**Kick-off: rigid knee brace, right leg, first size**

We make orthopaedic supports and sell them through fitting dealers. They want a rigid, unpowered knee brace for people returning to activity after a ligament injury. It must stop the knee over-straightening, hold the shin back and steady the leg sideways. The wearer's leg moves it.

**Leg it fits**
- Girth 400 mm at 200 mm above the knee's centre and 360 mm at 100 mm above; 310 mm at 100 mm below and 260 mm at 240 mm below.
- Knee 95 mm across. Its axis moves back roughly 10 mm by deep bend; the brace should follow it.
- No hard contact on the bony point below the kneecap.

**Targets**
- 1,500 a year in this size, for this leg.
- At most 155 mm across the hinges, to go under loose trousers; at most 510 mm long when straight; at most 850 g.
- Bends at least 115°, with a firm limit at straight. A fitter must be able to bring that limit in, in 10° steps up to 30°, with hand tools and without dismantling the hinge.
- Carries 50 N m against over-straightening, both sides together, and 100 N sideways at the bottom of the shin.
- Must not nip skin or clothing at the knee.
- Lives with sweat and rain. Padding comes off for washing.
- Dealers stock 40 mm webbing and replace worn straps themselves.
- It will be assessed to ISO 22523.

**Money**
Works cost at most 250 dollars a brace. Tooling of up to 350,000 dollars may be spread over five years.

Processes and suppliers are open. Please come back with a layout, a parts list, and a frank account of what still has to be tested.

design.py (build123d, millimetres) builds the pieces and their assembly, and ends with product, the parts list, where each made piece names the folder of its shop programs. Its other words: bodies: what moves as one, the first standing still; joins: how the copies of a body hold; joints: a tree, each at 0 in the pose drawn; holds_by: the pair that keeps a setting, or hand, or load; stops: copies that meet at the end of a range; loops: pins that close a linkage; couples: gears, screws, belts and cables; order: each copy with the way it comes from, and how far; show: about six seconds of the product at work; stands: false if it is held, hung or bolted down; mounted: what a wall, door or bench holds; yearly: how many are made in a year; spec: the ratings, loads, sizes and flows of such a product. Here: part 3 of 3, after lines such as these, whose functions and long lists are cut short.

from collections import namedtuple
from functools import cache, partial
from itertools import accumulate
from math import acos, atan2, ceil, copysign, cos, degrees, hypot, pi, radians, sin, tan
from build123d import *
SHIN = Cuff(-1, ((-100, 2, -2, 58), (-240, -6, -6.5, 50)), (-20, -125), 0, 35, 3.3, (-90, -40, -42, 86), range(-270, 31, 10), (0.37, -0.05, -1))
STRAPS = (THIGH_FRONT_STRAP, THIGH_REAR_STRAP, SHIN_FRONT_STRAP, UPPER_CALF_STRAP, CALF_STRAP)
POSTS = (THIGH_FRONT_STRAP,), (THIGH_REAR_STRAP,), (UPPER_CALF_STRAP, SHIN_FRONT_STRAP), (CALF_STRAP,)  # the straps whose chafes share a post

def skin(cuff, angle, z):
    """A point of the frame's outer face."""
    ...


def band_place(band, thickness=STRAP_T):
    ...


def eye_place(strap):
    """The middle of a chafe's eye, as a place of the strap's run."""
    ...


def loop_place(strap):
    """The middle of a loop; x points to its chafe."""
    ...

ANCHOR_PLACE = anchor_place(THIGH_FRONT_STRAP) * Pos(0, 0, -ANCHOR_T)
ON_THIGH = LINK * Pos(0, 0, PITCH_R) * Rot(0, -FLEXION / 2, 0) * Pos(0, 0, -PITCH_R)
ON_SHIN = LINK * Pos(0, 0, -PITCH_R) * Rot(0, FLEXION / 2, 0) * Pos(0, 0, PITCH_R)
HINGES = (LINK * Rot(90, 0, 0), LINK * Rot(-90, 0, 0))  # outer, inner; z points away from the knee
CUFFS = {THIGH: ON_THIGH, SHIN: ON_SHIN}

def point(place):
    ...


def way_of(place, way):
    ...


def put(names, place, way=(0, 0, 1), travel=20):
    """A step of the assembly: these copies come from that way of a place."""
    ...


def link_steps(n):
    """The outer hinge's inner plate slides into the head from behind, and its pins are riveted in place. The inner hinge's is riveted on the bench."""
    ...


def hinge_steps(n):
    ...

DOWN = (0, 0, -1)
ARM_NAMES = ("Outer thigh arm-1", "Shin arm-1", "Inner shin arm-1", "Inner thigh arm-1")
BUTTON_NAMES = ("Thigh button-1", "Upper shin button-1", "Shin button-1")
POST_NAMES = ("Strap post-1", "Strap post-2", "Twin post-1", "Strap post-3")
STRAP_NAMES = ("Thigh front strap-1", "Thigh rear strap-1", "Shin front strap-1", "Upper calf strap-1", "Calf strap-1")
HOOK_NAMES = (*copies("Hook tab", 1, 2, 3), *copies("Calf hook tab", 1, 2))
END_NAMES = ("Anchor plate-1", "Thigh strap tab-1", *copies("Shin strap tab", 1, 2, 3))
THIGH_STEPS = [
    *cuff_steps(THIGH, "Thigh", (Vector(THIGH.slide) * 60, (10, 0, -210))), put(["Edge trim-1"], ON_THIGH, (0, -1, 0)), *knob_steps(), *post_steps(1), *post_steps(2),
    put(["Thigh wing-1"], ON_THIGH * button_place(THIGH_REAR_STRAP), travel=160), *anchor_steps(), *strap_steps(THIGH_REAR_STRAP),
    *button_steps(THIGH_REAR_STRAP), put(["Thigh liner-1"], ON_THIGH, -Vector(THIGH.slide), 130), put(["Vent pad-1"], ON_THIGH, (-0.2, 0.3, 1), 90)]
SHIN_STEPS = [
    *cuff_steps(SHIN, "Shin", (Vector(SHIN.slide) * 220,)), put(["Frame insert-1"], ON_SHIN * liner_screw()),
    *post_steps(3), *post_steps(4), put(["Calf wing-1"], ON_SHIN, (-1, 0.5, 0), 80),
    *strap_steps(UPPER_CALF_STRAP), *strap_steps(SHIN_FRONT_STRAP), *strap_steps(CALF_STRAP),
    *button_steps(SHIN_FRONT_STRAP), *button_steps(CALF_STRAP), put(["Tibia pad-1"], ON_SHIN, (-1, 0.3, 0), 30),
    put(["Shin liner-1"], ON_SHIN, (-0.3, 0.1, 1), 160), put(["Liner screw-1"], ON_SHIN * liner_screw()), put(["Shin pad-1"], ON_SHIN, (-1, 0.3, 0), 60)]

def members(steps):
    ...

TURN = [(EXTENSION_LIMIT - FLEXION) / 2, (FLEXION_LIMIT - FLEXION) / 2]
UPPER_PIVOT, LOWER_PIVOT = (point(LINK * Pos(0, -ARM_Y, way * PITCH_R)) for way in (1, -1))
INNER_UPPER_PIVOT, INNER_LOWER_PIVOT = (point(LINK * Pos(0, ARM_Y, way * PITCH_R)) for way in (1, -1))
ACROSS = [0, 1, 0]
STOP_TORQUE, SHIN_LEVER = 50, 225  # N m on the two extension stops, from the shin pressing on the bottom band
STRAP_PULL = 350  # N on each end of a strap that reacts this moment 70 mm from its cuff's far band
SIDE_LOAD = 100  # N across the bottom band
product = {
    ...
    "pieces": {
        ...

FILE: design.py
        # Every screw has a nylon locking patch, which its name leaves out
        **{name: {"bought": size, "material": "stainless steel 304", "finish": "stainless steel"} for name, size in (
            ("Pivot screw", "ISO7380 M4x6"), ("Stop screw", "ISO7380 M3x12"), ("Post screw", "ISO10642 M4x12"),
            ("Clip screw", "ISO10642 M3x10"), ("Cover screw", "ISO10642 M3x5"),
            ("Strap screw", "ISO10642 M4x8"), ("Button screw", "ISO10642 M4x12"))},
        "Liner screw": {"bought": "ISO7380 M3x5", "material": "stainless steel 304", "finish": "blackened steel"},
        "Frame insert": {"bought": "INSERT M3x4"}, "Knob insert": {"bought": "INSERT M3x4"}, "Button insert": {"bought": "INSERT M4x6"}},
    "bodies": {"thigh": [*members(THIGH_STEPS), "Knee pad-1"], "shin": members(SHIN_STEPS),
               "outer link": members(link_steps(1) + hinge_steps(1)), "inner link": members(link_steps(2) + hinge_steps(2))},
    "joins": [
        *([frame, arm, "overmould"] for arm, frame in zip(ARM_NAMES, ("Thigh frame-1", "Shin frame-1", "Shin frame-1", "Thigh frame-1"))),
        *([f"Bush-{n}", arm, "press"] for n, arm in enumerate(ARM_NAMES, 1)),
        # Shells, trim, wing and cap rings are bonded with an elastic polyurethane glue, on primed faces
        ["Thigh shell-1", "Thigh frame-1", "glue"], ["Edge trim-1", "Thigh shell-1", "glue"],
        ["Shin shell-1", "Shin frame-1", "glue"], ["Calf wing-1", "Shin frame-1", "glue"],
        # Liners and pads lie on self-adhesive hook tape, and peel off for washing
        ["Thigh liner-1", "Thigh frame-1", "glue"], ["Shin liner-1", "Shin frame-1", "glue"], ["Shin pad-1", "Shin frame-1", "glue"],
        ["Tibia pad-1", "Shin front strap-1", "glue"], ["Vent pad-1", "Thigh liner-1", "glue"], ["Knee pad-1", "Thigh frame-1", "glue"],
        # The inserts are knurled and melted in
        ["Frame insert-1", "Shin frame-1", "press"], ["Knob insert-1", "Clip knob-1", "press"],
        *([f"Button insert-{n}", name, "press"] for n, name in enumerate(BUTTON_NAMES, 1)),
        *([tab, name, "sew"] for tab, name in zip(HOOK_NAMES, STRAP_NAMES)),
        *([tab, name, "sew"] for tab, name in zip(END_NAMES[1:], STRAP_NAMES[1:])),
        ["Chafe-3", "Chafe-4", "sew"],  # back to back on the twin post, so that their straps' pulls cancel in the webbing
        *([f"Pivot pin-{n}", f"Inner plate-{(n + 1) // 2}", "stake"] for n in (1, 2, 3, 4)),
        *(join for n in (1, 2) for join in ([f"Cap ring-{n}", f"Outer plate-{n}", "glue"], [f"Cap disc-{n}", f"Cap ring-{n}", "snap"]))],
    # The two pivots of each hinge share the knee's flexion equally.
    "joints": [
        {"name": "upper pivot", "type": "hinge", "on": "thigh", "moves": "outer link", "at": UPPER_PIVOT, "axis": ACROSS, "range": TURN, "holds_by": "hand"},
        {"name": "lower pivot", "type": "hinge", "on": "outer link", "moves": "shin", "at": LOWER_PIVOT, "axis": ACROSS, "range": TURN},
        {"name": "inner upper pivot", "type": "hinge", "on": "thigh", "moves": "inner link", "at": INNER_UPPER_PIVOT, "axis": ACROSS, "range": TURN}],
    "loops": [{"between": ["inner link", "shin"], "at": INNER_LOWER_PIVOT, "axis": ACROSS}],
    "couples": [{"follows": "lower pivot", "drive": "upper pivot", "ratio": 1, "between": ["Shin arm-1", "Outer thigh arm-1"]}],
    "stops": [{"joint": joint, "at": at, "between": [arm, f"{stop}-{n}"]}
              for n, joint, arm in ((1, "upper pivot", "Outer thigh arm-1"), (2, "inner upper pivot", "Inner thigh arm-1"))
              for at, stop in zip(TURN, ("Extension stop", "Flexion stop"))],
    # The shin goes over the lower pin from the outer side, with both its arms in mesh.
    "order": [*THIGH_STEPS, *link_steps(1), {"group": "shin", "steps": SHIN_STEPS}, {"put": ["@shin"], "path": [[0, -12, 0], way_of(ON_SHIN, (0, 0, -70))]},
              *link_steps(2), *hinge_steps(1), *hinge_steps(2), put(["Knee pad-1"], HINGES[0], DOWN)],
    "show": [{"move": {"upper pivot": at}, "seconds": seconds} for at, seconds in ((TURN[0], 0.8), (13, 0.9), (TURN[0], 0.9), (TURN[1], 1.8), (0, 1.6))],
    "stands": False,
    "mounted": ["Thigh frame-1"],  # strapped to the leg, not bolted down
    "spec": {
        "grams": 760,
        "loads": [
            *({"on": "Shin frame-1", "newtons": newtons, "way": way_of(ON_SHIN, way), "at": point(ON_SHIN * Pos(skin(SHIN, 0, -SHIN_LEVER)))}
              for newtons, way in ((round(1000 * STOP_TORQUE / SHIN_LEVER), (1, 0, 0)), (SIDE_LOAD, (0, 1, 0)))),
            {"on": "Anchor plate-1", "newtons": STRAP_PULL, "way": way_of(ON_THIGH * ANCHOR_PLACE, (1, 0, 0))},
            *({"on": f"Strap loop-{n}", "newtons": STRAP_PULL, "way": way_of(CUFFS[strap.cuff] * loop_place(strap), (-1, 0, 0))} for n, strap in enumerate(STRAPS, 1)),
            *({"on": name, "newtons": STRAP_PULL, "way": way_of(CUFFS[strap.cuff] * loop_place(strap), (-1, 0, 0)),
               "at": point(CUFFS[strap.cuff] * band_place(strap) * eye_place(strap))} for name, (*_, strap) in zip(POST_NAMES, POSTS))]},
}
